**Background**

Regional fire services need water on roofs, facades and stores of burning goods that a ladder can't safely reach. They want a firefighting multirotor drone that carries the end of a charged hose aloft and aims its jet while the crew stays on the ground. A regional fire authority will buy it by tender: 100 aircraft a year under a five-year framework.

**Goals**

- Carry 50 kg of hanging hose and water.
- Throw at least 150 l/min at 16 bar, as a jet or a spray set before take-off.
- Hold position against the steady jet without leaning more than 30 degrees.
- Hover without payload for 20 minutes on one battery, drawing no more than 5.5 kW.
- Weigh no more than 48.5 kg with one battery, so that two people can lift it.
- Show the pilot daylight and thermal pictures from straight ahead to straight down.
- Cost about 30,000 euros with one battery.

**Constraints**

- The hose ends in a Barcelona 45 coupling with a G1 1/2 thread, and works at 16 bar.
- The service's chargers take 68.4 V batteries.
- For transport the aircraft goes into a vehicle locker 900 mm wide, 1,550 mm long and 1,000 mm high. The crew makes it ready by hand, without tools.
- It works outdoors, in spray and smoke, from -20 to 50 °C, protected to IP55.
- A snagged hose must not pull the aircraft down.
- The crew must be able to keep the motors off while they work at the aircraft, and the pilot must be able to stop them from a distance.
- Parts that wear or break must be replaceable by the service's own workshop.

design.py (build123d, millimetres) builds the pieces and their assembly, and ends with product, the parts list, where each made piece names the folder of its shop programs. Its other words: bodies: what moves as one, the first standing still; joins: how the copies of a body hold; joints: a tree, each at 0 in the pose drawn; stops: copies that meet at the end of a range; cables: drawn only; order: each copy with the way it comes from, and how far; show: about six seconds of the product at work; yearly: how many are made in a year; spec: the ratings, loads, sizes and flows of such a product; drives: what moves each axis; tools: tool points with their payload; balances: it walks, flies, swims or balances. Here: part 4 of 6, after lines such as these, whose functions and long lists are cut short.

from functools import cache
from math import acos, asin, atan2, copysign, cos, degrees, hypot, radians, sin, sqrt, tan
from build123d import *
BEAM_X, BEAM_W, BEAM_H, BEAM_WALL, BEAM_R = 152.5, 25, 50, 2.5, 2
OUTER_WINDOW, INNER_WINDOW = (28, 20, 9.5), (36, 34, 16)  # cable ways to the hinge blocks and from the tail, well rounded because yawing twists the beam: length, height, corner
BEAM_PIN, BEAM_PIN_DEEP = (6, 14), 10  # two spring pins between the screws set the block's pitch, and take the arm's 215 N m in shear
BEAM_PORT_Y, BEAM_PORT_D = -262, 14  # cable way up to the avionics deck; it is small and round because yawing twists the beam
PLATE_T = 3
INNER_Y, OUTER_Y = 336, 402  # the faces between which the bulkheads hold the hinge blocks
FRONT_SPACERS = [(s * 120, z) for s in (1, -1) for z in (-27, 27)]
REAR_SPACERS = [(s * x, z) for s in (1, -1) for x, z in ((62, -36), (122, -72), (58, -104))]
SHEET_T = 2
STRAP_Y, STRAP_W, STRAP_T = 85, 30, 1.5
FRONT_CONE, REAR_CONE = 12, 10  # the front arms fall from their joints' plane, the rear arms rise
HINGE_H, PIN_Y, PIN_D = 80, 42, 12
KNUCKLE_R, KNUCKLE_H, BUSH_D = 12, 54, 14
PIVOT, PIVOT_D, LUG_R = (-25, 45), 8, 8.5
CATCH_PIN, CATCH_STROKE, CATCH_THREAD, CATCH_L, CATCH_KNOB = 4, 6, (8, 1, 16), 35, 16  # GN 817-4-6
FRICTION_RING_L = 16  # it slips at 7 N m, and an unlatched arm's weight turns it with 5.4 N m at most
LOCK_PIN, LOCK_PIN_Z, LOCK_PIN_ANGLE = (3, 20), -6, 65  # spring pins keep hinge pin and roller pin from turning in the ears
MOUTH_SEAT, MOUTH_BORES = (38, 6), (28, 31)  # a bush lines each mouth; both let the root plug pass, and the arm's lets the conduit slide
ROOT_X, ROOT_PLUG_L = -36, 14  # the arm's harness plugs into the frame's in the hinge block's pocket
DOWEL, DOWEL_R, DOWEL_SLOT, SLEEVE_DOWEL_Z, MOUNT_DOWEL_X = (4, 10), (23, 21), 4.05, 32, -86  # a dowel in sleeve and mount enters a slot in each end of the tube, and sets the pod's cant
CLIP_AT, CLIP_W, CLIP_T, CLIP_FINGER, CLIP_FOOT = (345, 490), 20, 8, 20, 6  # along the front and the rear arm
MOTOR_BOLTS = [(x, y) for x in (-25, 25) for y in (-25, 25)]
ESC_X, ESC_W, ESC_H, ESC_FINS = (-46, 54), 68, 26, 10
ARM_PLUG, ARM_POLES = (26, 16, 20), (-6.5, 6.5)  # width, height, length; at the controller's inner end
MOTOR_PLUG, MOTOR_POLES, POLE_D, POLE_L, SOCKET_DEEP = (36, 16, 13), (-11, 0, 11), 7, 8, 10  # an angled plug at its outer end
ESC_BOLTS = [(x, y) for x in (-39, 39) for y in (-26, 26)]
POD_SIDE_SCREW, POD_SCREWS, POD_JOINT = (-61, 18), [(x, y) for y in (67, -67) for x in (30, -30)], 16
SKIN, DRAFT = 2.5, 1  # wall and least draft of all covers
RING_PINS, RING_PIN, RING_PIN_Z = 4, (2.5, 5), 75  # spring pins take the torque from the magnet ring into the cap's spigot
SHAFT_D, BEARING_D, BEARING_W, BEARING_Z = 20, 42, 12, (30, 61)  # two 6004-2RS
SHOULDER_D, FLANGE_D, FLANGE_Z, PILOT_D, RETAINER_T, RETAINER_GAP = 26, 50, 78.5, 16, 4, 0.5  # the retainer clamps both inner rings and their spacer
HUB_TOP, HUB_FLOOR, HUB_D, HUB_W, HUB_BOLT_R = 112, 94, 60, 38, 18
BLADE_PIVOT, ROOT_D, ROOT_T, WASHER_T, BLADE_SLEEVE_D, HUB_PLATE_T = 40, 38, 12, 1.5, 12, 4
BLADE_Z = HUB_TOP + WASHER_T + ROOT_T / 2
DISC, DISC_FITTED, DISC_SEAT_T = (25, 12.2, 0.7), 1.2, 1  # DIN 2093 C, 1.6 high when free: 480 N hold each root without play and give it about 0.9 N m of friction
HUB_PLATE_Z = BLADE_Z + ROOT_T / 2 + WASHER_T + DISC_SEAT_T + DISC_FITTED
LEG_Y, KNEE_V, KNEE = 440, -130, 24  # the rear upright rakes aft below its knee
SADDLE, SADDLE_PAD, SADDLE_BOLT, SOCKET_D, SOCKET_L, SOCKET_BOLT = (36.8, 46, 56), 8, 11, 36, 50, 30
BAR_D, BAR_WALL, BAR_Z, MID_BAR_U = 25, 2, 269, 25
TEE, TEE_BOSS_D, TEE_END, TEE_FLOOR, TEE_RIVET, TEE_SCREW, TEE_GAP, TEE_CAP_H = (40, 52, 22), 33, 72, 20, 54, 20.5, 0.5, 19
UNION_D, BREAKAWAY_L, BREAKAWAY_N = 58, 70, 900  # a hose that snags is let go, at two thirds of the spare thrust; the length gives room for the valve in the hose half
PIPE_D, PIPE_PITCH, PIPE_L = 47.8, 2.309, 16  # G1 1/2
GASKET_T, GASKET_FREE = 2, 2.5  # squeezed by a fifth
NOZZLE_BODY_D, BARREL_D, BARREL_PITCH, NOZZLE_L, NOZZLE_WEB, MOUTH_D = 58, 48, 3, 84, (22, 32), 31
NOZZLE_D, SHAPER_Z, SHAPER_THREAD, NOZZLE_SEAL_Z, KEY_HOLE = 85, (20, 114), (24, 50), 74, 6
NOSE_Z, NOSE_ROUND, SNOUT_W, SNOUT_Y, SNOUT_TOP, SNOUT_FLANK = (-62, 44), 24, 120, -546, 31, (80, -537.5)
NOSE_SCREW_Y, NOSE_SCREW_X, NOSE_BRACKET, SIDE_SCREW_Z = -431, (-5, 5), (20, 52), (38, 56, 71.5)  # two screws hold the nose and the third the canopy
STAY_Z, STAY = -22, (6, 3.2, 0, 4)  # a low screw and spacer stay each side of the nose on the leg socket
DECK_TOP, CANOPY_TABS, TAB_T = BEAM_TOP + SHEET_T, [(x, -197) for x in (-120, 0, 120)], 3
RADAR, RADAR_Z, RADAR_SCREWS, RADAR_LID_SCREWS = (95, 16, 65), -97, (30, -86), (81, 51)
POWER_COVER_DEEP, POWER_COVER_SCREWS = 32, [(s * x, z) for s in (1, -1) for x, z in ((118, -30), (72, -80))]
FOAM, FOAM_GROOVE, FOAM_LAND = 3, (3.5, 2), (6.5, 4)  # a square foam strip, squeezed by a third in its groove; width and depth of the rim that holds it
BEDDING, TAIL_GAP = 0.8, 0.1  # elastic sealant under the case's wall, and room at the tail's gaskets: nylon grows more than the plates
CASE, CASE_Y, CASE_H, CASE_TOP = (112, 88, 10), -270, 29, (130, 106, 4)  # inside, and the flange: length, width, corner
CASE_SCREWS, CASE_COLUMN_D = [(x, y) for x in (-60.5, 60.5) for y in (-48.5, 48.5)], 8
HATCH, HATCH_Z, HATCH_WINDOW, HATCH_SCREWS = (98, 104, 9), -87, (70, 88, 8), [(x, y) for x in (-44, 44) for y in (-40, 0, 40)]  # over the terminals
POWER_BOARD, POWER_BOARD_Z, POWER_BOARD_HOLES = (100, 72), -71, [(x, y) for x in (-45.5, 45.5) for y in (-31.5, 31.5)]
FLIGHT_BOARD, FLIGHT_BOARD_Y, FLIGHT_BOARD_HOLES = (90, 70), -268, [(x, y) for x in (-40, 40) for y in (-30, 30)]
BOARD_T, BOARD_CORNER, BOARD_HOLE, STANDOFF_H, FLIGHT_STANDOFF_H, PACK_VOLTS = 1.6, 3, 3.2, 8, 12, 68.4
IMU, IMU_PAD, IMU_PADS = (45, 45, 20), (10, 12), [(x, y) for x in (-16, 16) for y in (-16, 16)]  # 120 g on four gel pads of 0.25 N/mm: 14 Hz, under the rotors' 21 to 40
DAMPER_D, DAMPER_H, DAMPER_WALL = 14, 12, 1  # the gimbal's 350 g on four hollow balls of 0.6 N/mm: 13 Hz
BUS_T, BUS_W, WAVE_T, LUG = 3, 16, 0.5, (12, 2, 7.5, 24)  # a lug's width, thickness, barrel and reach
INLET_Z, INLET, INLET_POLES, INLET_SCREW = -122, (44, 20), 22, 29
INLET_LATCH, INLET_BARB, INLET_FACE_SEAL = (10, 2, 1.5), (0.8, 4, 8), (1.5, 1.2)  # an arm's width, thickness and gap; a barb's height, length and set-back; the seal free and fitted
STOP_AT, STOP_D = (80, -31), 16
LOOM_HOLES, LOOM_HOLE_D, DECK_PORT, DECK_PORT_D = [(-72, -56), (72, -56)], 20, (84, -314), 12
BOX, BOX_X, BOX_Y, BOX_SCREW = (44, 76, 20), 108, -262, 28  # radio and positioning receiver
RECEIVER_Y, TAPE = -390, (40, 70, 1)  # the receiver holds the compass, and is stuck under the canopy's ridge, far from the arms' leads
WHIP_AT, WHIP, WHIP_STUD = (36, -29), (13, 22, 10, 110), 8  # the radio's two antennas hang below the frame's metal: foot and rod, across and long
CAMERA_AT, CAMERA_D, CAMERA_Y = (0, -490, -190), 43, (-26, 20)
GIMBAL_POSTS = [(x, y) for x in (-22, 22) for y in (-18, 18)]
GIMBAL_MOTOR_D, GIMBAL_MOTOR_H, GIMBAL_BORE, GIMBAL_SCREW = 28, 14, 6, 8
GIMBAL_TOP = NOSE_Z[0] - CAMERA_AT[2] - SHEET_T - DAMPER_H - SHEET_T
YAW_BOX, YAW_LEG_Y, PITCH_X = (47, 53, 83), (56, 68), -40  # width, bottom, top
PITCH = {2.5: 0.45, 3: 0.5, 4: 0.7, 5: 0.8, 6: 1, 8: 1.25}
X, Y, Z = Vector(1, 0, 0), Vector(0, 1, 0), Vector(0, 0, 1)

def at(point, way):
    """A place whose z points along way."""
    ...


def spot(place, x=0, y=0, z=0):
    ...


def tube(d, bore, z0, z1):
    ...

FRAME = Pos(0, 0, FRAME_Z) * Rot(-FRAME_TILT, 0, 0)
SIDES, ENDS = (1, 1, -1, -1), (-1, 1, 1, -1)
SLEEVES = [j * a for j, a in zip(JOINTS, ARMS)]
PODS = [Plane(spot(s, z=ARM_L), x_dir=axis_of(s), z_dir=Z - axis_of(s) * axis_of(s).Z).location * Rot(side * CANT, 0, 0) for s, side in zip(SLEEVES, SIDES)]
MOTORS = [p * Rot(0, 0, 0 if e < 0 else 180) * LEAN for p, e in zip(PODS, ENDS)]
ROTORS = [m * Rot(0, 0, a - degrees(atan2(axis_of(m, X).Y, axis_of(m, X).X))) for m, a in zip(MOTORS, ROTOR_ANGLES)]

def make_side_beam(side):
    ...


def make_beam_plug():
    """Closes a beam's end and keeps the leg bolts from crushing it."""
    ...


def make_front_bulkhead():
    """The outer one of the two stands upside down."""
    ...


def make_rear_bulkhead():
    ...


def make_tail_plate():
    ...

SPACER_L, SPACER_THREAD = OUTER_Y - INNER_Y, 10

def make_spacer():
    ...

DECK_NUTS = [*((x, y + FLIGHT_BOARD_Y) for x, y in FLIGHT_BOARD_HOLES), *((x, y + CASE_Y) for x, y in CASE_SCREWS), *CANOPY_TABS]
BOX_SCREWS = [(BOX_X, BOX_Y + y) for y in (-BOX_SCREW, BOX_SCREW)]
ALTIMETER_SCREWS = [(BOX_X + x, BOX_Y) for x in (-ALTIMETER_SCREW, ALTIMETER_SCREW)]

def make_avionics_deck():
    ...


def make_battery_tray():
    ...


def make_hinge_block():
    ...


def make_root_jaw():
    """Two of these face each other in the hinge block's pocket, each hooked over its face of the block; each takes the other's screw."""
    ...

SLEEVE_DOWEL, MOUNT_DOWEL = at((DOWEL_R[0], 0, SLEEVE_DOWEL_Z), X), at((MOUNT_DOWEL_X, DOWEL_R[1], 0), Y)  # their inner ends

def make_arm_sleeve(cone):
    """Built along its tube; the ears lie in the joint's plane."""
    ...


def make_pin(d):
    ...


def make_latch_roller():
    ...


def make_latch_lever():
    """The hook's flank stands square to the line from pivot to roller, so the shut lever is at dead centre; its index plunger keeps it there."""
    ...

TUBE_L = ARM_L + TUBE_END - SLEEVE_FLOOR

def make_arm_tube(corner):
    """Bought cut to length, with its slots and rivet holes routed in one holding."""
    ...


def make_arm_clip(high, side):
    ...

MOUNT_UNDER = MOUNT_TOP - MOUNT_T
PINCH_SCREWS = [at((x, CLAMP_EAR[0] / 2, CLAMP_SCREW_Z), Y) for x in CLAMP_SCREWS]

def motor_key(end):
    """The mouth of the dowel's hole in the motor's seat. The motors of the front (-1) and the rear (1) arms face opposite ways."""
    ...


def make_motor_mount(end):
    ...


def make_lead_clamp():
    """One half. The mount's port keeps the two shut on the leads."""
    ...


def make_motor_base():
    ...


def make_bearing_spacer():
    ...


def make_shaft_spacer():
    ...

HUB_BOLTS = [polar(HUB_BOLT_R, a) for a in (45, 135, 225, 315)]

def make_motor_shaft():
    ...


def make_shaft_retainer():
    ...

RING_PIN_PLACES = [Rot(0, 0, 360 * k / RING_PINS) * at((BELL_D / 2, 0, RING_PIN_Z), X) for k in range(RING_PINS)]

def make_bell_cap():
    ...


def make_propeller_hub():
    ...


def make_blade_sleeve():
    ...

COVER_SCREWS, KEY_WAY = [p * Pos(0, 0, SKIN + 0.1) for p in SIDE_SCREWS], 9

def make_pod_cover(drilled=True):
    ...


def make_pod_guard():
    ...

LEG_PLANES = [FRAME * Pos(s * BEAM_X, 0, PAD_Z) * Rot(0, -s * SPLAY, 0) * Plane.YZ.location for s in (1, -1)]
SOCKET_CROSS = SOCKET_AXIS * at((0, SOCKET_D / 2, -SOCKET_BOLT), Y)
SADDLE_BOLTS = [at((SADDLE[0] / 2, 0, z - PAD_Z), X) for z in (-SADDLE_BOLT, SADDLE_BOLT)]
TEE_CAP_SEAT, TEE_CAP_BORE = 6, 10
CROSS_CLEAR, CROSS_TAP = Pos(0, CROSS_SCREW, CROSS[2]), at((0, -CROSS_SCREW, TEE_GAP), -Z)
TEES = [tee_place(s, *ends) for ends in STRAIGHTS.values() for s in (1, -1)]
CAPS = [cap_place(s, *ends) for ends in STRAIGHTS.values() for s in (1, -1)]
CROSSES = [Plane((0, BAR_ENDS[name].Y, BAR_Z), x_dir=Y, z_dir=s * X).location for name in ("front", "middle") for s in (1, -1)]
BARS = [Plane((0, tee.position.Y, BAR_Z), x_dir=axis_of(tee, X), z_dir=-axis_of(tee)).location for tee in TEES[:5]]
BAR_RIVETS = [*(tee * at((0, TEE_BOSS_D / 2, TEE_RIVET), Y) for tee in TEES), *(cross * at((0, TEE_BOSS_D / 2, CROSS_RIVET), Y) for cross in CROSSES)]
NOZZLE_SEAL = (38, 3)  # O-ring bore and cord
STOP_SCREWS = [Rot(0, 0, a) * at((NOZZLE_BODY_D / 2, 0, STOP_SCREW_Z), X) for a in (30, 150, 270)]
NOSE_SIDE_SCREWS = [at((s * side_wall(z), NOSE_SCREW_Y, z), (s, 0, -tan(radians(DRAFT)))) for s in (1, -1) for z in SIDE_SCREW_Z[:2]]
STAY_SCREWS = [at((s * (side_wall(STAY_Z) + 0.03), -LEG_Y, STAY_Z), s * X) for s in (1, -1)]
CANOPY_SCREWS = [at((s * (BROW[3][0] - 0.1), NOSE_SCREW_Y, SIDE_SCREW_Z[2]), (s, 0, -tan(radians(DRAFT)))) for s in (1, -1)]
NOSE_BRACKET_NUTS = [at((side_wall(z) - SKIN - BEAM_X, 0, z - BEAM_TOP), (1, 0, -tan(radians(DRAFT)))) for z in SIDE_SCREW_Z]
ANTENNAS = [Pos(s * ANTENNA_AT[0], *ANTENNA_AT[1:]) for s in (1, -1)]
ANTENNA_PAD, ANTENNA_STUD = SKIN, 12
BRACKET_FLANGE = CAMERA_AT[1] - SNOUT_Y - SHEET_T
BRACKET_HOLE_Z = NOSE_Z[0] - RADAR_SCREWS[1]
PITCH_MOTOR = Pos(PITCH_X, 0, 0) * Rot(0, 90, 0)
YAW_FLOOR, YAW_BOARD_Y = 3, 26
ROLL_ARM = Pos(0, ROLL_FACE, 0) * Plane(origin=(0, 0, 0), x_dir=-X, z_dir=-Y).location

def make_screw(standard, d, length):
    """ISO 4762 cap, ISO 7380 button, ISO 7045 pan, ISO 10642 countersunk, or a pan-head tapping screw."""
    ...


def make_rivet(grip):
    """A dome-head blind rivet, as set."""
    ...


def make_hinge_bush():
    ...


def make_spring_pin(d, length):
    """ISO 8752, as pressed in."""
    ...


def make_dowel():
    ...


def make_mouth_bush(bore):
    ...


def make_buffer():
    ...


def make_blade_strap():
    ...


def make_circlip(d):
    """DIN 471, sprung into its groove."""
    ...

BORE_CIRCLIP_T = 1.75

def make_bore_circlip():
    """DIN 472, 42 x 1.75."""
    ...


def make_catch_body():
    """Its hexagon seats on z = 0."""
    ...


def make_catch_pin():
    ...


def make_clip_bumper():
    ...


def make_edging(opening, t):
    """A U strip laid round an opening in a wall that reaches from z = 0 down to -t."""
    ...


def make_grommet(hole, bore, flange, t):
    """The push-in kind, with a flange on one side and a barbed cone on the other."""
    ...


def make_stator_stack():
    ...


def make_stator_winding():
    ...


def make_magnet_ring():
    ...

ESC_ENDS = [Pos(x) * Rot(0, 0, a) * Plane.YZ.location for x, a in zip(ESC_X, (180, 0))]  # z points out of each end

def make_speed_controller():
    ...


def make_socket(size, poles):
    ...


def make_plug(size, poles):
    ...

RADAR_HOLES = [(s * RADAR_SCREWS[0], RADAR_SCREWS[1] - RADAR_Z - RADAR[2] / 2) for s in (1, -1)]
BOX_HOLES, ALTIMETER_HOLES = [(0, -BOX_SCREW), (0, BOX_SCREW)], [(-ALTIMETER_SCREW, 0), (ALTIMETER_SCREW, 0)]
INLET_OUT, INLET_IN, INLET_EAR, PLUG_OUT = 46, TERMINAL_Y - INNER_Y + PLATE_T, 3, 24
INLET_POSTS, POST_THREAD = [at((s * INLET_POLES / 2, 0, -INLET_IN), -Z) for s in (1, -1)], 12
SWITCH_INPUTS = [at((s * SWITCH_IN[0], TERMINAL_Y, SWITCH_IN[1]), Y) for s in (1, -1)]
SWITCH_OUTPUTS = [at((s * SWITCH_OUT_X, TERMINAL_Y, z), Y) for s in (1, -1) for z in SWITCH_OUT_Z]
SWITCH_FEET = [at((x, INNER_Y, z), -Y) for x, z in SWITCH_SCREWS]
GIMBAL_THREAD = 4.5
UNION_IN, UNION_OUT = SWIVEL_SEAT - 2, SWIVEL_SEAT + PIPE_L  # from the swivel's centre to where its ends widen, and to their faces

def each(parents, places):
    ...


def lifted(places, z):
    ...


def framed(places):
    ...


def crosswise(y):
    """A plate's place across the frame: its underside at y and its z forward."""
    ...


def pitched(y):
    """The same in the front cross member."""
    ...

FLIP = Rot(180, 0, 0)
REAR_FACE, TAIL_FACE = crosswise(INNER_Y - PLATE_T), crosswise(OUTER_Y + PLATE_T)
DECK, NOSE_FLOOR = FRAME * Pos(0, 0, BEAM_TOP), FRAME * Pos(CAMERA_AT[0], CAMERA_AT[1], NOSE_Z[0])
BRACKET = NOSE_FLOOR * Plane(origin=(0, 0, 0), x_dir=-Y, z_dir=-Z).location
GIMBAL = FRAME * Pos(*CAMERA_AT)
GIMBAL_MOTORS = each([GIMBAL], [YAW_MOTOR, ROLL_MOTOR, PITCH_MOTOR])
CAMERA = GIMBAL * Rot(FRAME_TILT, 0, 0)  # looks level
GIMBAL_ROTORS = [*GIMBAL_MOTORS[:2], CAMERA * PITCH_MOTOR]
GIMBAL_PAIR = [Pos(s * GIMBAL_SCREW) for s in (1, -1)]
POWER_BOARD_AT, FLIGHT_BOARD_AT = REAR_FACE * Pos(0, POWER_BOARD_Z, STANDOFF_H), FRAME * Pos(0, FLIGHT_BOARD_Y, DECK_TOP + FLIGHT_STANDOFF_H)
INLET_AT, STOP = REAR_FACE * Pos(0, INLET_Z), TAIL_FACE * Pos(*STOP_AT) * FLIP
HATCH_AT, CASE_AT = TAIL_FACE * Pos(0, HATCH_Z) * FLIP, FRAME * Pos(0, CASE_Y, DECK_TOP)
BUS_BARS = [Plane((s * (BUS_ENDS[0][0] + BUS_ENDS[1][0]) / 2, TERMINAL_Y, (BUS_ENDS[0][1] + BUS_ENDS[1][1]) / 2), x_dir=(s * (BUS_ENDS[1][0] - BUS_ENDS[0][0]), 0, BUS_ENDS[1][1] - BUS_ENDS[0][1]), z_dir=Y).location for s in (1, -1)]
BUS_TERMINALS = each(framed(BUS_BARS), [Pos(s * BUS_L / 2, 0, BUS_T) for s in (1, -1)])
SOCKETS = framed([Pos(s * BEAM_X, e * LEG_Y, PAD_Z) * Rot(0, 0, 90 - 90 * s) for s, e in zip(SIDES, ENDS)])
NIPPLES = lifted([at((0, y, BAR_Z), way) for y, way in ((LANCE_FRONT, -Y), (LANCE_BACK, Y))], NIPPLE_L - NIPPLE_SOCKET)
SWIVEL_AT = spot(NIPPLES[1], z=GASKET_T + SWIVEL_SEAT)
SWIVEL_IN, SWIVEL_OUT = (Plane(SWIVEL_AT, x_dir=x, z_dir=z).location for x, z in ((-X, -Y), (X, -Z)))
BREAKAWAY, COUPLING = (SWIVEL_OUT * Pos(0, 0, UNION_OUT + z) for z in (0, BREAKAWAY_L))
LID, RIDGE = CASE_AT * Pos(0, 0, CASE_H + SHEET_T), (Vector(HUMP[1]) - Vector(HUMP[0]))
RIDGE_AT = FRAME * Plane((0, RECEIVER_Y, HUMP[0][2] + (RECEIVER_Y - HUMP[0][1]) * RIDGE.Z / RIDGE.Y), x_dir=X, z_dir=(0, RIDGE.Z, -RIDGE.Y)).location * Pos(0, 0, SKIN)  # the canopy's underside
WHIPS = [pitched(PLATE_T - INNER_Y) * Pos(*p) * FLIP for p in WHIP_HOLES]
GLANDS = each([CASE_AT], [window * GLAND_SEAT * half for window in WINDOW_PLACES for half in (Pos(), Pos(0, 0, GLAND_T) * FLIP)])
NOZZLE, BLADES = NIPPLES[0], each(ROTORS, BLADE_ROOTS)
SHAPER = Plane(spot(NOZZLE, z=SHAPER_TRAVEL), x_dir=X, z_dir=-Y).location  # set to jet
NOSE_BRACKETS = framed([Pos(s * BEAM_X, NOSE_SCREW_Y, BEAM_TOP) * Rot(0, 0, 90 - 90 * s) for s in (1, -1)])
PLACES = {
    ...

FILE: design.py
    "Dowel": [p for s, pod, e in zip(SLEEVES, PODS, ENDS) for p in (s * SLEEVE_DOWEL, pod * MOUNT_DOWEL, pod * motor_key(e) * Pos(0, 0, -DOWEL[1] / 2))],
    "Lead clamp": each(PODS, [Rot(), FLIP]),
    "Pinch screw, thread lock": each(PODS, PINCH_SCREWS),
    "Pod cover": PODS,
    "Pod cover screw, nylon patch": lifted(each(PODS, COVER_SCREWS), 0.15),
    "Pod guard": PODS,
    "Pod guard screw": each(PODS, [at((x, y, POD_JOINT - 3), -Z) for x, y in POD_SCREWS]),
    "Speed controller": PODS,
    "Arm socket": each(PODS, ESC_ENDS[:1]),
    "Arm plug": each(PODS, ESC_ENDS[:1]),
    "Motor socket": each(PODS, ESC_ENDS[1:]),
    "Motor plug": each(PODS, ESC_ENDS[1:]),
    "Controller screw, thread lock": each(PODS, [at((x, y, MOUNT_UNDER - ESC_H), -Z) for x, y in ESC_BOLTS]),
    "Motor base": MOTORS,
    "Motor screw, thread lock": each(PODS, [at((x, y, MOUNT_UNDER), -Z) for x, y in MOTOR_BOLTS]),
    "Motor stator": MOTORS,
    "Motor winding": MOTORS,
    "Bearing outer ring": each(MOTORS, [Pos(0, 0, z) for z in BEARING_Z]),
    "Bearing inner ring": each(ROTORS, [Pos(0, 0, z) for z in BEARING_Z]),

    "Bearing spacer": lifted(MOTORS, BEARING_Z[0] + BEARING_W),
    "Shaft spacer": lifted(ROTORS, BEARING_Z[0] + BEARING_W),
    "Bearing circlip": lifted(MOTORS, BEARING_Z[0] - BORE_CIRCLIP_T),
    "Motor shaft": ROTORS,
    "Shaft retainer": lifted(ROTORS, BEARING_Z[0] - RETAINER_T),
    "Retainer screw, thread lock": each(ROTORS, [at((0, 0, BEARING_Z[0] - RETAINER_T), -Z)]),
    "Motor rotor ring": ROTORS,
    "Bell cap": ROTORS,
    "Ring spring pin": each(ROTORS, RING_PIN_PLACES),
    "Propeller hub": ROTORS,
    "Hub screw, thread lock": each(ROTORS, [Pos(x, y, HUB_FLOOR) for x, y in HUB_BOLTS]),
    "Blade sleeve": lifted(BLADES, HUB_TOP - BLADE_Z),
    "Blade washer": each(BLADES, [Pos(0, 0, -ROOT_T / 2 - WASHER_T), Pos(0, 0, ROOT_T / 2)]),
    "Disc spring seat": lifted(BLADES, ROOT_T / 2 + WASHER_T),
    "Blade disc spring": lifted(BLADES, ROOT_T / 2 + WASHER_T + DISC_SEAT_T),
    "Propeller blade CW": BLADES[0:2] + BLADES[4:6],
    "Propeller blade CCW": BLADES[2:4] + BLADES[6:8],
    "Hub plate": lifted(ROTORS, HUB_PLATE_Z),
    "Blade bolt, thread lock": lifted(BLADES, HUB_PLATE_Z + HUB_PLATE_T - BLADE_Z),
    "Leg": LEG_PLANES,
    "Leg socket": SOCKETS,
    "Saddle bolt": each(SOCKETS, SADDLE_BOLTS),
    "Saddle nut": each(SOCKETS, [p * Pos(0, 0, -SADDLE[0]) * FLIP for p in SADDLE_BOLTS]),
    "Leg bolt": each(SOCKETS, [SOCKET_CROSS]),
    "Leg nut": each(SOCKETS, [SOCKET_CROSS * Pos(0, 0, -SOCKET_D) * FLIP]),
    "Front tee": TEES[0:2],
    "Arch tee": TEES[2:4],
    "Rear tee": TEES[4:6],
    "Tee cap": CAPS,
    "Tee screw, thread lock": each(CAPS, [at((0, s * TEE_SCREW, -TEE_CAP_SEAT), -Z) for s in (1, -1)]),
    "Front right crossbar": BARS[0:1],
    "Front left crossbar": BARS[1:2],
    "Middle right crossbar": BARS[2:3],
    "Middle left crossbar": BARS[3:4],
    "Rear crossbar": BARS[4:5],
    "Crossbar rivet": BAR_RIVETS,
    "Lance clamp": CROSSES,
    "Lance clamp screw, thread lock": each(CROSSES, [CROSS_CLEAR]),
    "Lance": [Pos(0, 0, BAR_Z)],
    "Lance nipple": NIPPLES,
    "Pipe gasket": [*NIPPLES, BREAKAWAY, COUPLING],
    "Swivel inlet": [SWIVEL_IN],
    "Swivel outlet": [SWIVEL_OUT],
    "Swivel O-ring": [at(SWIVEL_AT, X)],
    "Breakaway coupling": [BREAKAWAY],
    "Hose coupling": [COUPLING],
    "Nozzle body": [NOZZLE],
    "Nozzle stem": [NOZZLE],
    "Nozzle O-ring": lifted([NOZZLE], NOZZLE_SEAL_Z),
    "Nozzle sleeve": [SHAPER],
    "Nozzle stop screw, thread lock": each([SHAPER], STOP_SCREWS),
    "Spacer screw, thread lock": [*(pitched(y) * Pos(*p) * t for y, t in ((PLATE_T - INNER_Y, FLIP), (-OUTER_Y - PLATE_T, Rot())) for p in FRONT_SPACERS),
                                  *(face * Pos(*p) * t for face, t in ((REAR_FACE, Rot()), (TAIL_FACE, FLIP)) for p in REAR_SPACERS)],
    "Tail housing": [crosswise(OUTER_Y)],
    "Tail gasket": lifted([crosswise(OUTER_Y)], SPACER_L - TAIL_GAP - FOAM_GROOVE[1]) + lifted([crosswise(OUTER_Y)], TAIL_GAP + FOAM_GROOVE[1] - FOAM),
    "Main switch": [FRAME],
    "Switch screw, thread lock": lifted(framed(SWITCH_FEET), PLATE_T),
    "Bus bar": framed(BUS_BARS),
    "Terminal wave washer": BUS_TERMINALS,
    "Terminal screw": lifted(BUS_TERMINALS, WAVE_T),
    "Cable lug": framed([Plane(spot(post, z=LUG[1]), x_dir=post.position.X * X, z_dir=end * Y).location for end in (-1, 1) for post in SWITCH_OUTPUTS]),
    "Lug wave washer": lifted(framed(SWITCH_OUTPUTS), 2 * LUG[1]),
    "Lug screw": lifted(framed(SWITCH_OUTPUTS), 2 * LUG[1] + WAVE_T),
    "Right tail seal": [FRAME],
    "Left tail seal": [FRAME],
    "Tail hatch": [HATCH_AT],
    "Hatch gasket": [HATCH_AT * Pos(0, 0, FOAM_GROOVE[1] - FOAM)],
    "Hatch screw, nylon patch": each([HATCH_AT], [Pos(x, y, FOAM_LAND[1]) for x, y in HATCH_SCREWS]),
    "Membrane vent": [HATCH_AT * Pos(0, 0, FOAM_LAND[1]), CASE_AT * Pos(0, 0, CASE_H + SHEET_T)],
    "Stop button": [STOP],
    "Stop button nut": [STOP * Pos(0, 0, -PLATE_T) * FLIP],
    "Battery socket": [INLET_AT],
    "Battery plug": [INLET_AT],
    "Battery plug seal": lifted([INLET_AT], INLET_OUT + INLET_FACE_SEAL[1]),
    "Socket screw, thread lock": each([INLET_AT], [Pos(s * INLET_SCREW, 0, INLET_EAR) for s in (1, -1)]),
    "Standoff": each([POWER_BOARD_AT], [Pos(x, y, -STANDOFF_H) for x, y in POWER_BOARD_HOLES]),
    "Power board": [POWER_BOARD_AT],
    "Board screw, thread lock": [*each([POWER_BOARD_AT], [Pos(x, y, BOARD_T) for x, y in POWER_BOARD_HOLES]), *each([FLIGHT_BOARD_AT], [Pos(x, y, BOARD_T) for x, y in FLIGHT_BOARD_HOLES])],
    "Power cover": [REAR_FACE],
    "Power cover gasket": lifted([REAR_FACE], FOAM_GROOVE[1] - FOAM),
    "Inlet seal": lifted([INLET_AT], POWER_COVER_DEEP),
    "Power cover screw, thread lock": each([REAR_FACE], [Pos(x, y, 3) for x, y in POWER_COVER_SCREWS]),
    "Battery": lifted([DECK], SHEET_T),
    "Battery strap": [DECK * Pos(0, s * STRAP_Y) for s in (1, -1)],
    "Flight board standoff": each([FLIGHT_BOARD_AT], [Pos(x, y, -FLIGHT_STANDOFF_H) for x, y in FLIGHT_BOARD_HOLES]),
    "Damper": each([GIMBAL], [Pos(x, y, GIMBAL_TOP + SHEET_T) for x, y in GIMBAL_POSTS]),
    "Flight control board": [FLIGHT_BOARD_AT],
    "Avionics case": [CASE_AT],
    "Case bedding": [CASE_AT],
    "Case side seal": GLANDS[:4],
    "Case front seal": GLANDS[4:],
    "Case gasket": lifted([CASE_AT], CASE_H - FOAM_GROOVE[1]),
    "Case lid": lifted([CASE_AT], CASE_H),
    "Case screw, nylon patch": each([CASE_AT], [Pos(x, y, CASE_H + SHEET_T) for x, y in CASE_SCREWS]),
    "Radio": [DECK * Pos(BOX_X, BOX_Y, SHEET_T)],
    "Radio antenna": WHIPS,
    "Radio antenna nut": each(WHIPS, [Pos(0, 0, -PLATE_T) * FLIP]),
    "Gel pad": each([LID], [Pos(*p) for p in IMU_PADS]),
    "Inertial unit": lifted([LID], IMU_PAD[1]),
    "Receiver tape": [RIDGE_AT],
    "RTK receiver": lifted([RIDGE_AT], TAPE[2]),
    "Height radar": [DECK * Pos(BOX_X, BOX_Y) * FLIP],
    "Unit screw, nylon patch": [*(DECK * Pos(*p) * FLIP for p in BOX_SCREWS), *(DECK * Pos(*p, SHEET_T) for p in ALTIMETER_SCREWS),
                   *(BRACKET * at((BRACKET_FLANGE, s * RADAR_SCREWS[0], BRACKET_HOLE_Z), -X) for s in (1, -1))],
    "Nose cover": [FRAME],
    "Snout": [FRAME],
    "Nose grommet": lifted([NOSE_FLOOR], SKIN),
    "Nose bracket": NOSE_BRACKETS,
    "Nose screw": each(NOSE_BRACKETS, [Pos(x, 0, SHEET_T) for x in NOSE_SCREW_X]),
    "Nose spacer": framed([at((s * (BEAM_X + SADDLE[0] / 2), -LEG_Y, STAY_Z), s * X) for s in (1, -1)]),
    "Nose stay screw, nylon patch": framed(STAY_SCREWS),
    "Clinch nut": [*(DECK * Pos(*p) * FLIP for p in DECK_NUTS), *each(NOSE_BRACKETS, [p * Pos(0, 0, -SHEET_T) * FLIP for p in NOSE_BRACKET_NUTS]),
                   *(GIMBAL * Pos(x, y, GIMBAL_TOP) * FLIP for x, y in GIMBAL_POSTS)],
    "Canopy": [FRAME],
    "Cover side screw, nylon patch": framed(NOSE_SIDE_SCREWS + CANOPY_SCREWS),
    "Canopy tab screw, nylon patch": framed([Pos(x, y, DECK_TOP + TAB_T) for x, y in CANOPY_TABS]),
    "RTK antenna": framed(ANTENNAS),
    "Antenna nut": each(framed(ANTENNAS), [Pos(0, 0, -ANTENNA_PAD) * FLIP]),
    "Radar bracket": [BRACKET],
    "Forward radar": [crosswise(SNOUT_Y) * Pos(0, RADAR_Z + RADAR[2] / 2)],
    "Damper screw, nylon patch": each([NOSE_FLOOR], [Pos(x, y, SKIN) for x, y in GIMBAL_POSTS]),
    "Gimbal plate": lifted([GIMBAL], GIMBAL_TOP),
    "Cable bush": [GIMBAL_MOTORS[0] * Pos(0, 0, -SHEET_T) * FLIP, GIMBAL_MOTORS[1] * Pos(0, 0, GIMBAL_MOTOR_H + SHEET_T), GIMBAL_MOTORS[2] * Pos(0, 0, -SHEET_T) * FLIP],
    "Gimbal motor stator": GIMBAL_MOTORS,
    "Gimbal motor rotor": GIMBAL_ROTORS,
    "Gimbal motor seal": GIMBAL_MOTORS,
    "Gimbal stator screw, thread lock": [m * p * Pos(0, 0, -t) * FLIP for m, t in zip(GIMBAL_MOTORS, (SHEET_T, YAW_FLOOR, SHEET_T)) for p in GIMBAL_PAIR],
    "Gimbal rotor screw, thread lock": [m * p * Pos(0, 0, GIMBAL_MOTOR_H + t) for m, t in zip(GIMBAL_ROTORS, (YAW_FLOOR, SHEET_T, YAW_FLOOR)) for p in GIMBAL_PAIR],
    "Yaw arm": [GIMBAL],
    "Gimbal controller": [GIMBAL * Pos(0, YAW_BOARD_Y + 8, YAW_BOX[2] - 4) * FLIP],
    "Roll arm": [GIMBAL * ROLL_ARM],
    "Camera shell": [CAMERA],
    "Camera": [CAMERA],
    "Camera cap": [CAMERA * at((0, CAMERA_Y[1], 0), Y)],
    "Blanking plug": [CAMERA * at((CAMERA_D / 2 - 3.5, 0, s * GIMBAL_SCREW), X) for s in (1, -1)],
    "Camera grommet": [CAMERA * PITCH_MOTOR * Pos(0, 0, GIMBAL_MOTOR_H + YAW_FLOOR + 1)],
}

SCREWS = {
    "Beam screw, thread lock": ("ISO7380", 6, 12), "Bulkhead screw, thread lock": ("ISO4762", 8, 16), "Spacer screw, thread lock": ("ISO7380", 4, 10),
    "Pinch screw, thread lock": ("ISO4762", 5, 25), "Pod cover screw, nylon patch": ("ISO7380", 4, 10), "Pod guard screw": ("TAPPING", 2.9, 13),
    "Controller screw, thread lock": ("ISO4762", 4, 35), "Motor screw, thread lock": ("ISO10642", 6, 20), "Retainer screw, thread lock": ("ISO4762", 8, 16),
    "Hub screw, thread lock": ("ISO4762", 6, 16), "Blade bolt, thread lock": ("ISO7380", 8, 40), "Saddle bolt": ("ISO7380", 6, 45), "Leg bolt": ("ISO4762", 5, 45),
    "Tee screw, thread lock": ("ISO4762", 5, 16), "Lance clamp screw, thread lock": ("ISO4762", 5, 35), "Switch screw, thread lock": ("ISO7380", 4, 10), "Terminal screw": ("ISO4762", 8, 12),
    "Lug screw": ("ISO4762", 6, 12), "Hatch screw, nylon patch": ("ISO7380", 3, 8), "Case screw, nylon patch": ("ISO4762", 3, 35),
    "Socket screw, thread lock": ("ISO7380", 3, 6), "Board screw, thread lock": ("ISO7380", 3, 6), "Power cover screw, thread lock": ("ISO7380", 3, 6), "Unit screw, nylon patch": ("ISO7380", 3, 8), "Nose screw": ("TAPPING", 2.9, 13), "Jaw screw": ("TAPPING", 2.9, 25),
    "Cover side screw, nylon patch": ("ISO7380", 3, 6), "Canopy tab screw, nylon patch": ("ISO7380", 3, 8), "Nose stay screw, nylon patch": ("ISO7380", 3, 12), "Damper screw, nylon patch": ("ISO7380", 3, 8),
    "Gimbal stator screw, thread lock": ("ISO7045", 2.5, 6), "Gimbal rotor screw, thread lock": ("ISO7045", 2.5, 6),
}
GIMBAL_CONTROLLER = (38, 38, 9)


# ---------------------------------------------------------------- pieces

def made(material, finish, folder=None):
    return {"material": material, "finish": finish, **({"folder": folder} if folder else {})}


def bought(name, material, finish, grams, threads=(), **more):
    return {"bought": name, "material": material, "finish": finish, "grams": grams, **({"threads": list(threads)} if threads else {}), **more}


def thread(place, d, depth, male=False, pitch=None):
    return {"male": male, "d": d, "pitch": pitch or PITCH[d], "from": place.position, "to": spot(place, z=-depth)}


def box_threads(holes):
    return [thread(at((x, y, 0), -Z), 3, 7) for x, y in holes]


def post_threads(height):
    return [thread(Pos(), 3, 4, True), thread(Pos(0, 0, height), 3, 5)]


def rivet(length, grip, black=True):
    return bought(f"{'black ' * black}blind rivet ISO 15977 4 x {length}, grip {grip}", "aluminium AlMg3.5", "black paint" if black else "aluminium", 0.8, set=True)


def rubber(name, grams):
    return bought(name, "rubber EPDM", "black rubber", grams, flexible=True)


def foam(size, length, grams):
    return bought(f"self-adhesive closed-cell foam strip {size}, cut to {length}", "EPDM foam", "black rubber", grams)


def silicone(grams):
    return bought("neutral-cure silicone sealant, cured in place", "silicone rubber", "black rubber", grams)


BAR_NAMES = ["Front right crossbar", "Front left crossbar", "Middle right crossbar", "Middle left crossbar", "Rear crossbar"]
CORNERS = ["front right", "rear right", "rear left", "front left"]
BLACK, SATIN, BRIGHT, COVER = "#17181a anodised", "#232426 anodised", "clear anodised aluminium", "#1f2022 plastic"
PLATED, ZINC, TOUGH = "black zinc flake", "zinc steel", "alloy steel 42CrMo4"
AL6, AL7, AL5, TUBING = "aluminium 6061-T6", "aluminium 7075-T6", "aluminium 5052-H32", "aluminium 6063-T6"
OUTRUNNER = "brushless outrunner kit 13825, stator 138 x 25, 45 KV, 18S, 10.9 kW and 160 A peak"
GIMBAL_MOTOR = "sealed brushless gimbal motor 2208, IP67, 12 V, 0.06 N m, hollow shaft, sealed ball bearings, face seal and potted magnetic encoder"
CATCH_UNIT = "index plunger GN 817, M8x1, pin 4, travel 6, spring 4 to 12 N, no rest position"
INLET_CONNECTOR = "keyed anti-spark battery connector, 2 poles, 300 A, 700 A peak, latched, IP67: shrouded inlet with pins and M8 terminals, touch-proof plug with sockets"
SWIVEL = "hose swivel elbow G1 1/2, female and male, with ball race and EPDM seal, 16 bar, 2 kN"
ARM_CONNECTOR, MOTOR_CONNECTOR = "keyed plug and socket, 2 power poles 180 A and 4 signal poles, IP67", "keyed angled plug and socket, 3 poles 180 A, IP67"
BEARING = "sealed ball bearing 6004-2RS, 20 x 42 x 12"
PROPELLER = "folding propeller blade 56 x 20, {}, foam core, solid root with bonded steel bush 12, proof load 10 kN"

PIECES = {
    "Right side beam": made(AL6, BLACK), "Left side beam": made(AL6, BLACK), "Beam plug": made("acetal (POM)", COVER),
    "Front bulkhead": made(AL7, BLACK), "Rear bulkhead": made(AL7, BLACK), "Tail plate": made(AL7, BLACK), "Spacer": made(AL6, "#a3161b anodised"),
    "Avionics deck": made(AL5, BLACK), "Battery tray": made(AL5, BLACK), **{f"{corner.capitalize()} arm clip": made("PA12", COVER) for corner in CORNERS},
    "Hinge block": made(AL7, SATIN), "Front arm sleeve": made(AL7, SATIN), "Rear arm sleeve": made(AL7, SATIN), "Latch lever": made(AL7, SATIN), "Latch roller": made("phosphor bronze", "phosphor bronze"),
    "Hinge pin": made(TOUGH, ZINC), "Roller pin": made(TOUGH, ZINC, "hinge_pin"), "Lever pin": made(TOUGH, ZINC),
    "Root jaw": made("PA12", COVER), "Lead clamp": made("PA12", COVER), "Front motor mount": made(AL6, SATIN), "Rear motor mount": made(AL6, SATIN), "Pod cover": made("PC", COVER), "Pod guard": made("PC", COVER),
    "Motor base": made(AL6, SATIN), "Bearing spacer": made(AL6, "aluminium"), "Shaft spacer": made("stainless steel 303", "stainless steel"), "Motor shaft": made(TOUGH, ZINC), "Shaft retainer": made("stainless steel 303", "stainless steel"),
    "Bell cap": made(AL6, BLACK), "Propeller hub": made(AL7, BLACK), "Hub plate": made(AL7, BLACK), "Blade sleeve": made(TOUGH, ZINC),
    "Leg": made(TUBING, BLACK), "Leg socket": made(AL6, SATIN), "Front tee": made(AL6, SATIN), "Arch tee": made(AL6, SATIN), "Rear tee": made(AL6, SATIN), "Tee cap": made(AL6, SATIN), "Lance clamp": made(AL6, SATIN),
    **{name: made(TUBING, BLACK) for name in BAR_NAMES},
    "Lance": made(TUBING, BLACK),
    "Lance nipple": {**made(AL6, BLACK), "threads": [thread(Pos(), PIPE_D, PIPE_L, True, PIPE_PITCH)]},
    "Nozzle body": {**made(AL6, BRIGHT), "threads": [thread(Pos(0, 0, -3), PIPE_D, PIPE_L - 3, False, PIPE_PITCH), thread(Pos(0, 0, NOZZLE_WEB[1]), 6, NOZZLE_WEB[1] - NOZZLE_WEB[0]),
                                                     thread(Pos(0, 0, SHAPER_THREAD[1]), BARREL_D, SHAPER_THREAD[1] - SHAPER_THREAD[0], True, BARREL_PITCH)]},
    "Nozzle stem": {**made("stainless steel 303", "blackened steel"), "threads": [thread(Pos(0, 0, NOZZLE_WEB[1] - 2), 6, 9, True)]},
    "Nozzle sleeve": {**made(AL6, BRIGHT), "threads": [thread(Pos(0, 0, SHAPER_THREAD[1] - 3), BARREL_D, SHAPER_THREAD[1] - 3 - SHAPER_Z[0], False, BARREL_PITCH)]},
    "Nose cover": made("ASA", "#141517 paint"), "Snout": made("PA12", "#141517 paint"), "Nose bracket": made(AL5, BLACK), "Canopy": made("ASA", "#0d0e10 paint"),
    "Tail housing": made("PA12", COVER), "Tail hatch": made("PA12", COVER), "Power cover": made("PA12", COVER), "Avionics case": made("PA12", COVER), "Case lid": made(AL5, BLACK),
    "Case side seal": made("rubber EPDM", "black rubber"), "Case front seal": made("rubber EPDM", "black rubber"),
    "Bus bar": made("copper", "tin"), "Power board": made("FR4", "green"), "Flight control board": made("FR4", "green"),
    "Radar bracket": made(AL5, BLACK), "Gimbal plate": made(AL5, BLACK), "Yaw arm": made("PA12", "#3a3d40 plastic"), "Roll arm": made(AL5, BLACK), "Camera shell": made("PA12", COVER), "Camera cap": made("PA12", COVER),
    **{name: {"bought": f"{s} {'M' * (s != 'TAPPING')}{d}x{length}", "finish": ZINC if name.startswith(("Blade", "Hub", "Terminal", "Lug")) else PLATED} for name, (s, d, length) in SCREWS.items()},
    "Saddle nut": {"bought": "ISO7040 M6", "finish": PLATED}, "Leg nut": {"bought": "ISO7040 M5", "finish": PLATED},
    "Clinch nut": {"bought": "CLINCH M3", "finish": ZINC}, "Nozzle stop screw, thread lock": {"bought": "ISO4026 M5x10", "finish": "stainless steel"},
    "Terminal wave washer": {"bought": "DIN137 M8", "finish": "stainless steel"}, "Lug wave washer": {"bought": "DIN137 M6", "finish": "stainless steel"},
    "Bearing outer ring": bought(BEARING, "hardened bearing steel 100Cr6, NBR seals", "steel", 48), "Bearing inner ring": bought(BEARING, "hardened bearing steel 100Cr6, NBR seals", "steel", 21),
    "Nozzle O-ring": {"bought": f"ORING {NOZZLE_SEAL[0]}x{NOZZLE_SEAL[1]}", "material": "rubber EPDM"},
    "Sheet rivet": rivet(8, "3 to 5"), "Clip rivet": rivet(12, "6.5 to 8.5"), "Crossbar rivet": rivet(10, "5 to 6.5", black=False),
    "Arm rivet": bought("stainless blind rivet ISO 15983 4 x 10, grip 4.5 to 6.5", "stainless steel 304", "stainless steel", 1.4, set=True),  # carbon would eat aluminium
    "Hinge bush": bought("flanged composite bush 12 x 14 x 12, flange 20", "mild steel strip with sintered bronze and PTFE lining", "tin-plated steel", 4.9),
    "Friction ring": bought(f"tolerance ring for friction hinges 12 x 14 x {FRICTION_RING_L}, slip torque 7 N m", "stainless spring steel 301", "stainless steel", 1.5),
    "Ear spring pin": bought("slotted spring pin ISO 8752 3 x 20, heavy duty", "stainless spring steel 301", "stainless steel", 0.66, flexible=True),
    "Ring spring pin": bought("slotted spring pin ISO 8752 2.5 x 5, heavy duty", "stainless spring steel 301", "stainless steel", 0.11, flexible=True),
    "Block spring pin": bought("slotted spring pin ISO 8752 6 x 14, heavy duty", "stainless spring steel 301", "stainless steel", 1.9),
    "Dowel": {"bought": f"ISO2338 {DOWEL[0]}x{DOWEL[1]}", "material": "stainless steel 303", "finish": "stainless steel"},
    "Latch buffer": bought("elastomer buffer 14 x 6, 90 Shore A", "polyurethane rubber", "black rubber", 1.1),
    "Block mouth bush": bought("cable bush with rounded mouths 38 x 28 x 6", "PA66", COVER, 3.3), "Sleeve mouth bush": bought("cable bush with rounded mouths 38 x 31 x 6", "PA66", COVER, 2.2),
    "Blade strap": bought("hook-and-loop strap 25 x 600", "polyester webbing", "black fabric", 12, flexible=True),
    "Hinge circlip": bought("shaft circlip DIN 471 12 x 1, groove 11.5 x 1.1", "stainless spring steel 301", "stainless steel", 0.5, flexible=True),
    "Roller circlip": bought("shaft circlip DIN 471 12 x 1, groove 11.5 x 1.1", "stainless spring steel 301", "stainless steel", 0.5, flexible=True),
    "Lever circlip": bought("shaft circlip DIN 471 8 x 0.8, groove 7.6 x 0.9", "stainless spring steel 301", "stainless steel", 0.2, flexible=True),
    "Bearing circlip": bought("bore circlip DIN 472 42 x 1.75, groove 44.5 x 1.85", "stainless spring steel 301", "stainless steel", 5.4, flexible=True),
    "Catch body": bought(CATCH_UNIT, "stainless steel", "stainless steel", 6, [thread(Pos(), CATCH_THREAD[0], CATCH_THREAD[2], True, CATCH_THREAD[1])]),
    "Catch pin": bought(CATCH_UNIT, "stainless steel pin with a PA6 knob", COVER, 5),
    "Clip bumper": rubber("push-in rubber bumper 9 x 3, for a 4 mm hole", 0.3),
    "Outer window edging": rubber("grommet edging for 2.5 mm, cut to 80", 0.6), "Inner window edging": rubber("grommet edging for 2.5 mm, cut to 113", 0.8),
    "Deck port edging": rubber("rubber grommet for a 14 mm hole, 14 x 11, 4.5 mm panel", 0.9),
    "Deck grommet": rubber("rubber grommet for a 12 mm hole, 12 x 8, 2 mm panel", 0.8), "Bulkhead grommet": rubber("rubber grommet for a 20 mm hole, 20 x 15, 3 mm panel", 2.2),
    "Nose grommet": rubber("slit rubber grommet for a 14 mm hole, 14 x 5, 2.5 mm panel", 1.3),
    "Blanking plug": rubber("rubber blanking plug 6 x 2.5", 0.1), "Camera grommet": rubber("two-wire seal 6.4 x 2.5, for wires of 1.4", 0.1),
    "Nose spacer": bought("round spacer M3 x 4, bore 3.2, outside 6, nylon", "PA6", COVER, 0.1),
    **{f"{corner.capitalize()} arm tube": bought(f"roll-wrapped carbon fibre tube 50 x 46, {TUBE_L} long, slotted and drilled", "carbon fibre", "#17181a plastic", 285) for corner in CORNERS},
    "Motor stator": bought(OUTRUNNER + ": wound stator", "laminated silicon steel", "steel", 900),
    "Motor winding": bought(OUTRUNNER + ": wound stator", "copper, varnished", "copper", 450),
    "Motor rotor ring": bought(OUTRUNNER + ": rotor ring with 42 magnets", "steel ring with neodymium magnets", "#2c2d30 paint", 400),
    "Speed controller": bought("potted FOC speed controller, 18S, 80 V, 120 A, 200 A peak, CAN, with heat sink", "aluminium", SATIN, 420),
    "Blade washer": bought("PTFE thrust washer 12 x 36 x 1.5", "PTFE", COVER, 3),
    "Disc spring seat": bought("hardened shim washer 12.2 x 36 x 1", "stainless steel 420", "stainless steel", 7),
    "Blade disc spring": bought("disc spring DIN 2093 C, 25 x 12.2 x 0.7, free height 1.6", "stainless spring steel 301", "stainless steel", 2, flexible=True),
    **{f"Propeller blade {word}": bought(PROPELLER.format(word), "carbon fibre and epoxy laminate", "#242527 plastic", 230) for word in ("CW", "CCW")},
    "Pipe gasket": bought("flat gasket for G1 1/2, 46 x 36 x 2.5", "rubber EPDM", "black rubber", 2),
    "Swivel inlet": bought(SWIVEL, "hard anodised aluminium", BLACK, 180, [thread(Pos(0, 0, UNION_OUT), PIPE_D, PIPE_L, False, PIPE_PITCH)]),
    "Swivel outlet": bought(SWIVEL, "hard anodised aluminium", BLACK, 175, [thread(Pos(0, 0, UNION_OUT), PIPE_D, PIPE_L, True, PIPE_PITCH)]),
    "Swivel O-ring": bought(SWIVEL, "rubber EPDM", "black rubber", 0.8),
    "Breakaway coupling": bought(f"pressure-balanced breakaway coupling G1 1/2, female and male, 16 bar, parts at {BREAKAWAY_N} N, with a flap valve that shuts its male half as it parts", "hard anodised aluminium", BLACK, 330,
                                 [thread(Pos(0, 0, GASKET_T), PIPE_D, PIPE_L, False, PIPE_PITCH), thread(Pos(0, 0, BREAKAWAY_L), PIPE_D, PIPE_L, True, PIPE_PITCH)]),
    "Hose coupling": bought("Barcelona 45 fire hose coupling, G1 1/2 female, 16 bar", "forged aluminium", BRIGHT, 220, [thread(Pos(0, 0, GASKET_T), PIPE_D, PIPE_L, False, PIPE_PITCH)]),
    "Battery": bought("lithium battery pack 18S, 68.4 V 30 Ah, with protection, thermistor, fuse and power button", "lithium pouch cells in a plastic case", "#2b2c2f plastic", 13500),
    "Battery strap": bought("webbing strap 30 mm with cam buckle", "polyester webbing", "black fabric", 55, flexible=True),
    "Battery socket": bought(INLET_CONNECTOR, "PA66 and gold-plated copper", "#8d1418 plastic", 85, [thread(p, 8, POST_THREAD) for p in INLET_POSTS]),
    "Battery plug": bought(INLET_CONNECTOR, "PA66 and gold-plated copper", "#8d1418 plastic", 60), "Battery plug seal": bought(INLET_CONNECTOR, "silicone rubber", "black rubber", 0.4),
    "Root socket": bought(ARM_CONNECTOR, "gold-plated copper in PA66", COVER, 12), "Root plug": bought(ARM_CONNECTOR, "gold-plated copper in PA66", "#d9a514 plastic", 16),
    "Arm socket": bought(ARM_CONNECTOR, "gold-plated copper in PA66", COVER, 12), "Arm plug": bought(ARM_CONNECTOR, "gold-plated copper in PA66", "#d9a514 plastic", 18),
    "Motor socket": bought(MOTOR_CONNECTOR, "gold-plated copper in PA66", COVER, 15), "Motor plug": bought(MOTOR_CONNECTOR, "gold-plated copper in PA66", "#d9a514 plastic", 20),
    "Main switch": bought("solid-state battery switch 100 V 400 A, 800 A peak, with precharge, current sensor and fused 5 A tap", "aluminium", SATIN, 260,
                          [*(thread(p, 8, POST_THREAD) for p in SWITCH_INPUTS), *(thread(p, 6, POST_THREAD) for p in SWITCH_OUTPUTS), *(thread(p, 4, 10) for p in SWITCH_FEET)]),
    "Cable lug": bought("bare ring terminal 16 mm2, M6", "copper, tinned", "tin", 4.9),
    "Hatch gasket": foam("3 x 3", 325, 0.6), "Power cover gasket": foam("3 x 3", 705, 1.3), "Case gasket": foam("3 x 3", 405, 0.7), "Inlet seal": foam("3 x 6", 130, 0.5), "Tail gasket": foam("3 x 3", 595, 1.1),
    "Right tail seal": silicone(15), "Left tail seal": silicone(15), "Case bedding": silicone(1),
    "Membrane vent": bought("self-adhesive membrane vent 12, IP67", "membrane on a polyester backing", "white plastic", 0.1),
    "Stop button": bought("latching stop button 16 mm, IP67, two normally closed contacts, 24 V 3 A", "aluminium", "#b01218 paint", 14, [thread(Pos(), STOP_D, 12, True, 1)]),
    "Stop button nut": bought("panel nut M16 x 1", "stainless steel", "stainless steel", 3, [thread(Pos(0, 0, 3), STOP_D, 3, False, 1)]),
    "Standoff": bought("hexagon standoff M3 x 8, male and female", "nickel-plated brass", "nickel", 1.6, post_threads(STANDOFF_H)),
    "Flight board standoff": bought("hexagon standoff M3 x 12, male and female", "nickel-plated brass", "nickel", 2.5, post_threads(FLIGHT_STANDOFF_H)),
    "Damper": bought("hollow ball damper 14 x 12, 0.6 N/mm, M3 stud and tapped insert", "silicone rubber bonded to stainless steel", "black rubber", 2, post_threads(DAMPER_H)),
    "Gel pad": bought("self-adhesive damping gel pad 10 x 12, 0.25 N/mm", "silicone gel", "blue rubber", 1),
    "Inertial unit": bought("potted inertial measurement unit with two heated sensors, IP67, serial, 12 V 1.5 W", "aluminium and brass", SATIN, 120),
    "Receiver tape": bought("double-sided acrylic foam tape 40 x 70 x 1", "acrylic foam", "grey rubber", 2),
    "Radio": bought("2.4 GHz control and video radio with two antenna ports, network port and stop output, IP67, 12 V 8 W", "PC-ABS", COVER, 90, box_threads(BOX_HOLES)),
    "Radio antenna": bought("2.4 GHz panel-mount dipole antenna with knuckle and coaxial lead, IP67, M8 x 1 stud", "TPE on brass", "#0b0b0c plastic", 18, [thread(Pos(), WHIP_STUD, PLATE_T + 6, True, 1)]),
    "Radio antenna nut": bought("panel nut M8 x 1", "stainless steel", "stainless steel", 1.5, [thread(Pos(0, 0, 3), WHIP_STUD, 3, False, 1)]),
    "RTK receiver": bought("dual-antenna RTK satellite receiver with compass, IP67, 12 V 2 W", "PC-ABS", COVER, 70),
    "Height radar": bought("79 GHz height radar sensor, beam 12 degrees, IP67, CAN, 12 V 2 W", "PBT", COVER, 80, box_threads(ALTIMETER_HOLES)),
    "Forward radar": bought("77 GHz obstacle radar sensor, IP67, CAN, 12 V 3 W", "PBT", "#4b4e51 plastic", 130, box_threads(RADAR_HOLES)),
    "RTK antenna": bought("multi-band helix satellite antenna, M12 x 1 stud", "ASA", "#0b0b0c plastic", 30, [thread(Pos(), ANTENNA_STUD, ANTENNA_PAD + 7, True, 1)]),
    "Antenna nut": bought("panel nut M12 x 1", "stainless steel", "stainless steel", 4, [thread(Pos(0, 0, 4), ANTENNA_STUD, 4, False, 1)]),

    "Gimbal motor stator": bought(GIMBAL_MOTOR, "aluminium", SATIN, 22, [thread(at((s * GIMBAL_SCREW, 0, 0), -Z), 2.5, GIMBAL_THREAD) for s in (1, -1)]),
    "Gimbal motor rotor": bought(GIMBAL_MOTOR, "aluminium", BLACK, 17, [thread(Pos(s * GIMBAL_SCREW, 0, GIMBAL_MOTOR_H), 2.5, GIMBAL_THREAD) for s in (1, -1)]),
    "Gimbal motor seal": bought(GIMBAL_MOTOR, "silicone rubber", "black rubber", 0.1),
    "Cable bush": bought("flanged cable bush for a 6 mm hole", "PA66", COVER, 0.1),
    "Gimbal controller": bought("potted three-axis gimbal controller with motor drivers, 12 V 1.5 A", "ABS", COVER, 20),
    "Camera": bought("sealed camera module, IP67, 1080p and 640 x 512 thermal, network output, 12 V 4 W", "aluminium", "#101114 paint", 85),
}
for _name, _piece in PIECES.items():
    if "bought" not in _piece:
        _piece.setdefault("folder", _name.lower().replace(" ", "_"))


def copies(name, piece):
    return [place * piece for place in PLACES[name]]


def screws(name):
    return copies(name, make_screw(*SCREWS[name]))


if __name__ == "__main__":
    assembly = Compound(children=[
        *copies("Right side beam", make_side_beam(1)),  # Right side beam
        *copies("Left side beam", make_side_beam(-1)),  # Left side beam
        *copies("Outer window edging", make_edging(OUTER_WINDOW, BEAM_WALL)),  # Outer window edging
        *copies("Inner window edging", make_edging(INNER_WINDOW, BEAM_WALL)),  # Inner window edging
        *copies("Deck port edging", make_grommet(BEAM_PORT_D, 11, 18, SHEET_T + BEAM_WALL)),  # Deck port edging
        *copies("Deck grommet", make_grommet(DECK_PORT_D, 8, 16, SHEET_T)),  # Deck grommet
        *copies("Bulkhead grommet", make_grommet(LOOM_HOLE_D, 15, 25, PLATE_T)),  # Bulkhead grommet
        *copies("Beam plug", make_beam_plug()),  # Beam plug
        *copies("Front bulkhead", make_front_bulkhead()),  # Front bulkhead
        *copies("Rear bulkhead", make_rear_bulkhead()),  # Rear bulkhead
        *copies("Tail plate", make_tail_plate()),  # Tail plate
        *copies("Spacer", make_spacer()),  # Spacer
        *copies("Avionics deck", make_avionics_deck()),  # Avionics deck
        *copies("Battery tray", make_battery_tray()),  # Battery tray
        *copies("Front right arm clip", make_arm_clip(0, 1)),  # Front right arm clip
        *copies("Rear right arm clip", make_arm_clip(1, 1)),  # Rear right arm clip
        *copies("Rear left arm clip", make_arm_clip(1, -1)),  # Rear left arm clip
        *copies("Front left arm clip", make_arm_clip(0, -1)),  # Front left arm clip
        *copies("Clip bumper", make_clip_bumper()),  # Clip bumper
        *copies("Clip rivet", make_rivet(CLIP_FOOT + BEAM_WALL)),  # Clip rivet
        *copies("Blade strap", make_blade_strap()),  # Blade strap
        *copies("Sheet rivet", make_rivet(SHEET_T + BEAM_WALL)),  # Sheet rivet
        *copies("Hinge block", make_hinge_block()),  # Hinge block
        *copies("Block spring pin", make_spring_pin(*BEAM_PIN)),  # Block spring pin
        *copies("Root socket", make_socket(ARM_PLUG, ARM_POLES)),  # Root socket
        *copies("Root plug", make_plug((*ARM_PLUG[:2], ROOT_PLUG_L), ARM_POLES)),  # Root plug
        *copies("Root jaw", make_root_jaw()),  # Root jaw
        *screws("Jaw screw"),  # Jaw screw
        *screws("Beam screw, thread lock"),  # Beam screw, thread lock
        *screws("Bulkhead screw, thread lock"),  # Bulkhead screw, thread lock
        *copies("Hinge bush", make_hinge_bush()),  # Hinge bush
        *copies("Friction ring", tube(BUSH_D, PIN_D - 0.1, -FRICTION_RING_L / 2, FRICTION_RING_L / 2)),  # Friction ring
        *copies("Latch buffer", make_buffer()),  # Latch buffer
        *copies("Block mouth bush", make_mouth_bush(MOUTH_BORES[0])),  # Block mouth bush
        *copies("Sleeve mouth bush", make_mouth_bush(MOUTH_BORES[1])),  # Sleeve mouth bush
        *copies("Ear spring pin", make_spring_pin(*LOCK_PIN)),  # Ear spring pin
        *copies("Hinge pin", make_pin(PIN_D)),  # Hinge pin
        *copies("Hinge circlip", make_circlip(PIN_D)),  # Hinge circlip
        *copies("Roller pin", make_pin(PIN_D)),  # Roller pin
        *copies("Roller circlip", make_circlip(PIN_D)),  # Roller circlip
        *copies("Latch roller", make_latch_roller()),  # Latch roller
        *copies("Latch lever", make_latch_lever()),  # Latch lever
        *copies("Lever pin", make_pin(PIVOT_D)),  # Lever pin
        *copies("Lever circlip", make_circlip(PIVOT_D)),  # Lever circlip
        *copies("Catch body", make_catch_body()),  # Catch body
        *copies("Catch pin", make_catch_pin()),  # Catch pin
        *copies("Front arm sleeve", make_arm_sleeve(FRONT_CONE)),  # Front arm sleeve
        *copies("Rear arm sleeve", make_arm_sleeve(REAR_CONE)),  # Rear arm sleeve
        *copies("Front right arm tube", make_arm_tube(0)),  # Front right arm tube
        *copies("Rear right arm tube", make_arm_tube(1)),  # Rear right arm tube
        *copies("Rear left arm tube", make_arm_tube(2)),  # Rear left arm tube
        *copies("Front left arm tube", make_arm_tube(3)),  # Front left arm tube
        *copies("Arm rivet", make_rivet(6.1)),  # Arm rivet
        *copies("Front motor mount", make_motor_mount(-1)),  # Front motor mount
        *copies("Rear motor mount", make_motor_mount(1)),  # Rear motor mount
        *copies("Dowel", make_dowel()),  # Dowel
        *copies("Lead clamp", make_lead_clamp()),  # Lead clamp
        *screws("Pinch screw, thread lock"),  # Pinch screw, thread lock
        *copies("Pod cover", make_pod_cover()),  # Pod cover
        *screws("Pod cover screw, nylon patch"),  # Pod cover screw, nylon patch
        *copies("Pod guard", make_pod_guard()),  # Pod guard
        *screws("Pod guard screw"),  # Pod guard screw
        *copies("Speed controller", make_speed_controller()),  # Speed controller
        *copies("Arm socket", make_socket(ARM_PLUG, ARM_POLES)),  # Arm socket
        *copies("Arm plug", make_plug(ARM_PLUG, ARM_POLES)),  # Arm plug
        *copies("Motor socket", make_socket(MOTOR_PLUG, MOTOR_POLES)),  # Motor socket
        *copies("Motor plug", make_plug(MOTOR_PLUG, MOTOR_POLES)),  # Motor plug
        *screws("Controller screw, thread lock"),  # Controller screw, thread lock
        *copies("Motor base", make_motor_base()),  # Motor base
        *screws("Motor screw, thread lock"),  # Motor screw, thread lock
        *copies("Motor stator", make_stator_stack()),  # Motor stator
        *copies("Motor winding", make_stator_winding()),  # Motor winding
        *copies("Bearing outer ring", tube(BEARING_D, 27.6, 0, BEARING_W)),  # Bearing outer ring
        *copies("Bearing inner ring", tube(27, SHAFT_D, 0, BEARING_W)),  # Bearing inner ring
        *copies("Bearing spacer", make_bearing_spacer()),  # Bearing spacer
        *copies("Shaft spacer", make_shaft_spacer()),  # Shaft spacer
        *copies("Bearing circlip", make_bore_circlip()),  # Bearing circlip
        *copies("Motor shaft", make_motor_shaft()),  # Motor shaft
        *copies("Shaft retainer", make_shaft_retainer()),  # Shaft retainer
        *screws("Retainer screw, thread lock"),  # Retainer screw, thread lock
        *copies("Motor rotor ring", make_magnet_ring()),  # Motor rotor ring
        *copies("Bell cap", make_bell_cap()),  # Bell cap
        *copies("Ring spring pin", make_spring_pin(*RING_PIN)),  # Ring spring pin
        *copies("Propeller hub", make_propeller_hub()),  # Propeller hub
        *screws("Hub screw, thread lock"),  # Hub screw, thread lock
        *copies("Blade sleeve", make_blade_sleeve()),  # Blade sleeve
        *copies("Blade washer", tube(ROOT_D - 2, BLADE_SLEEVE_D, 0, WASHER_T)),  # Blade washer
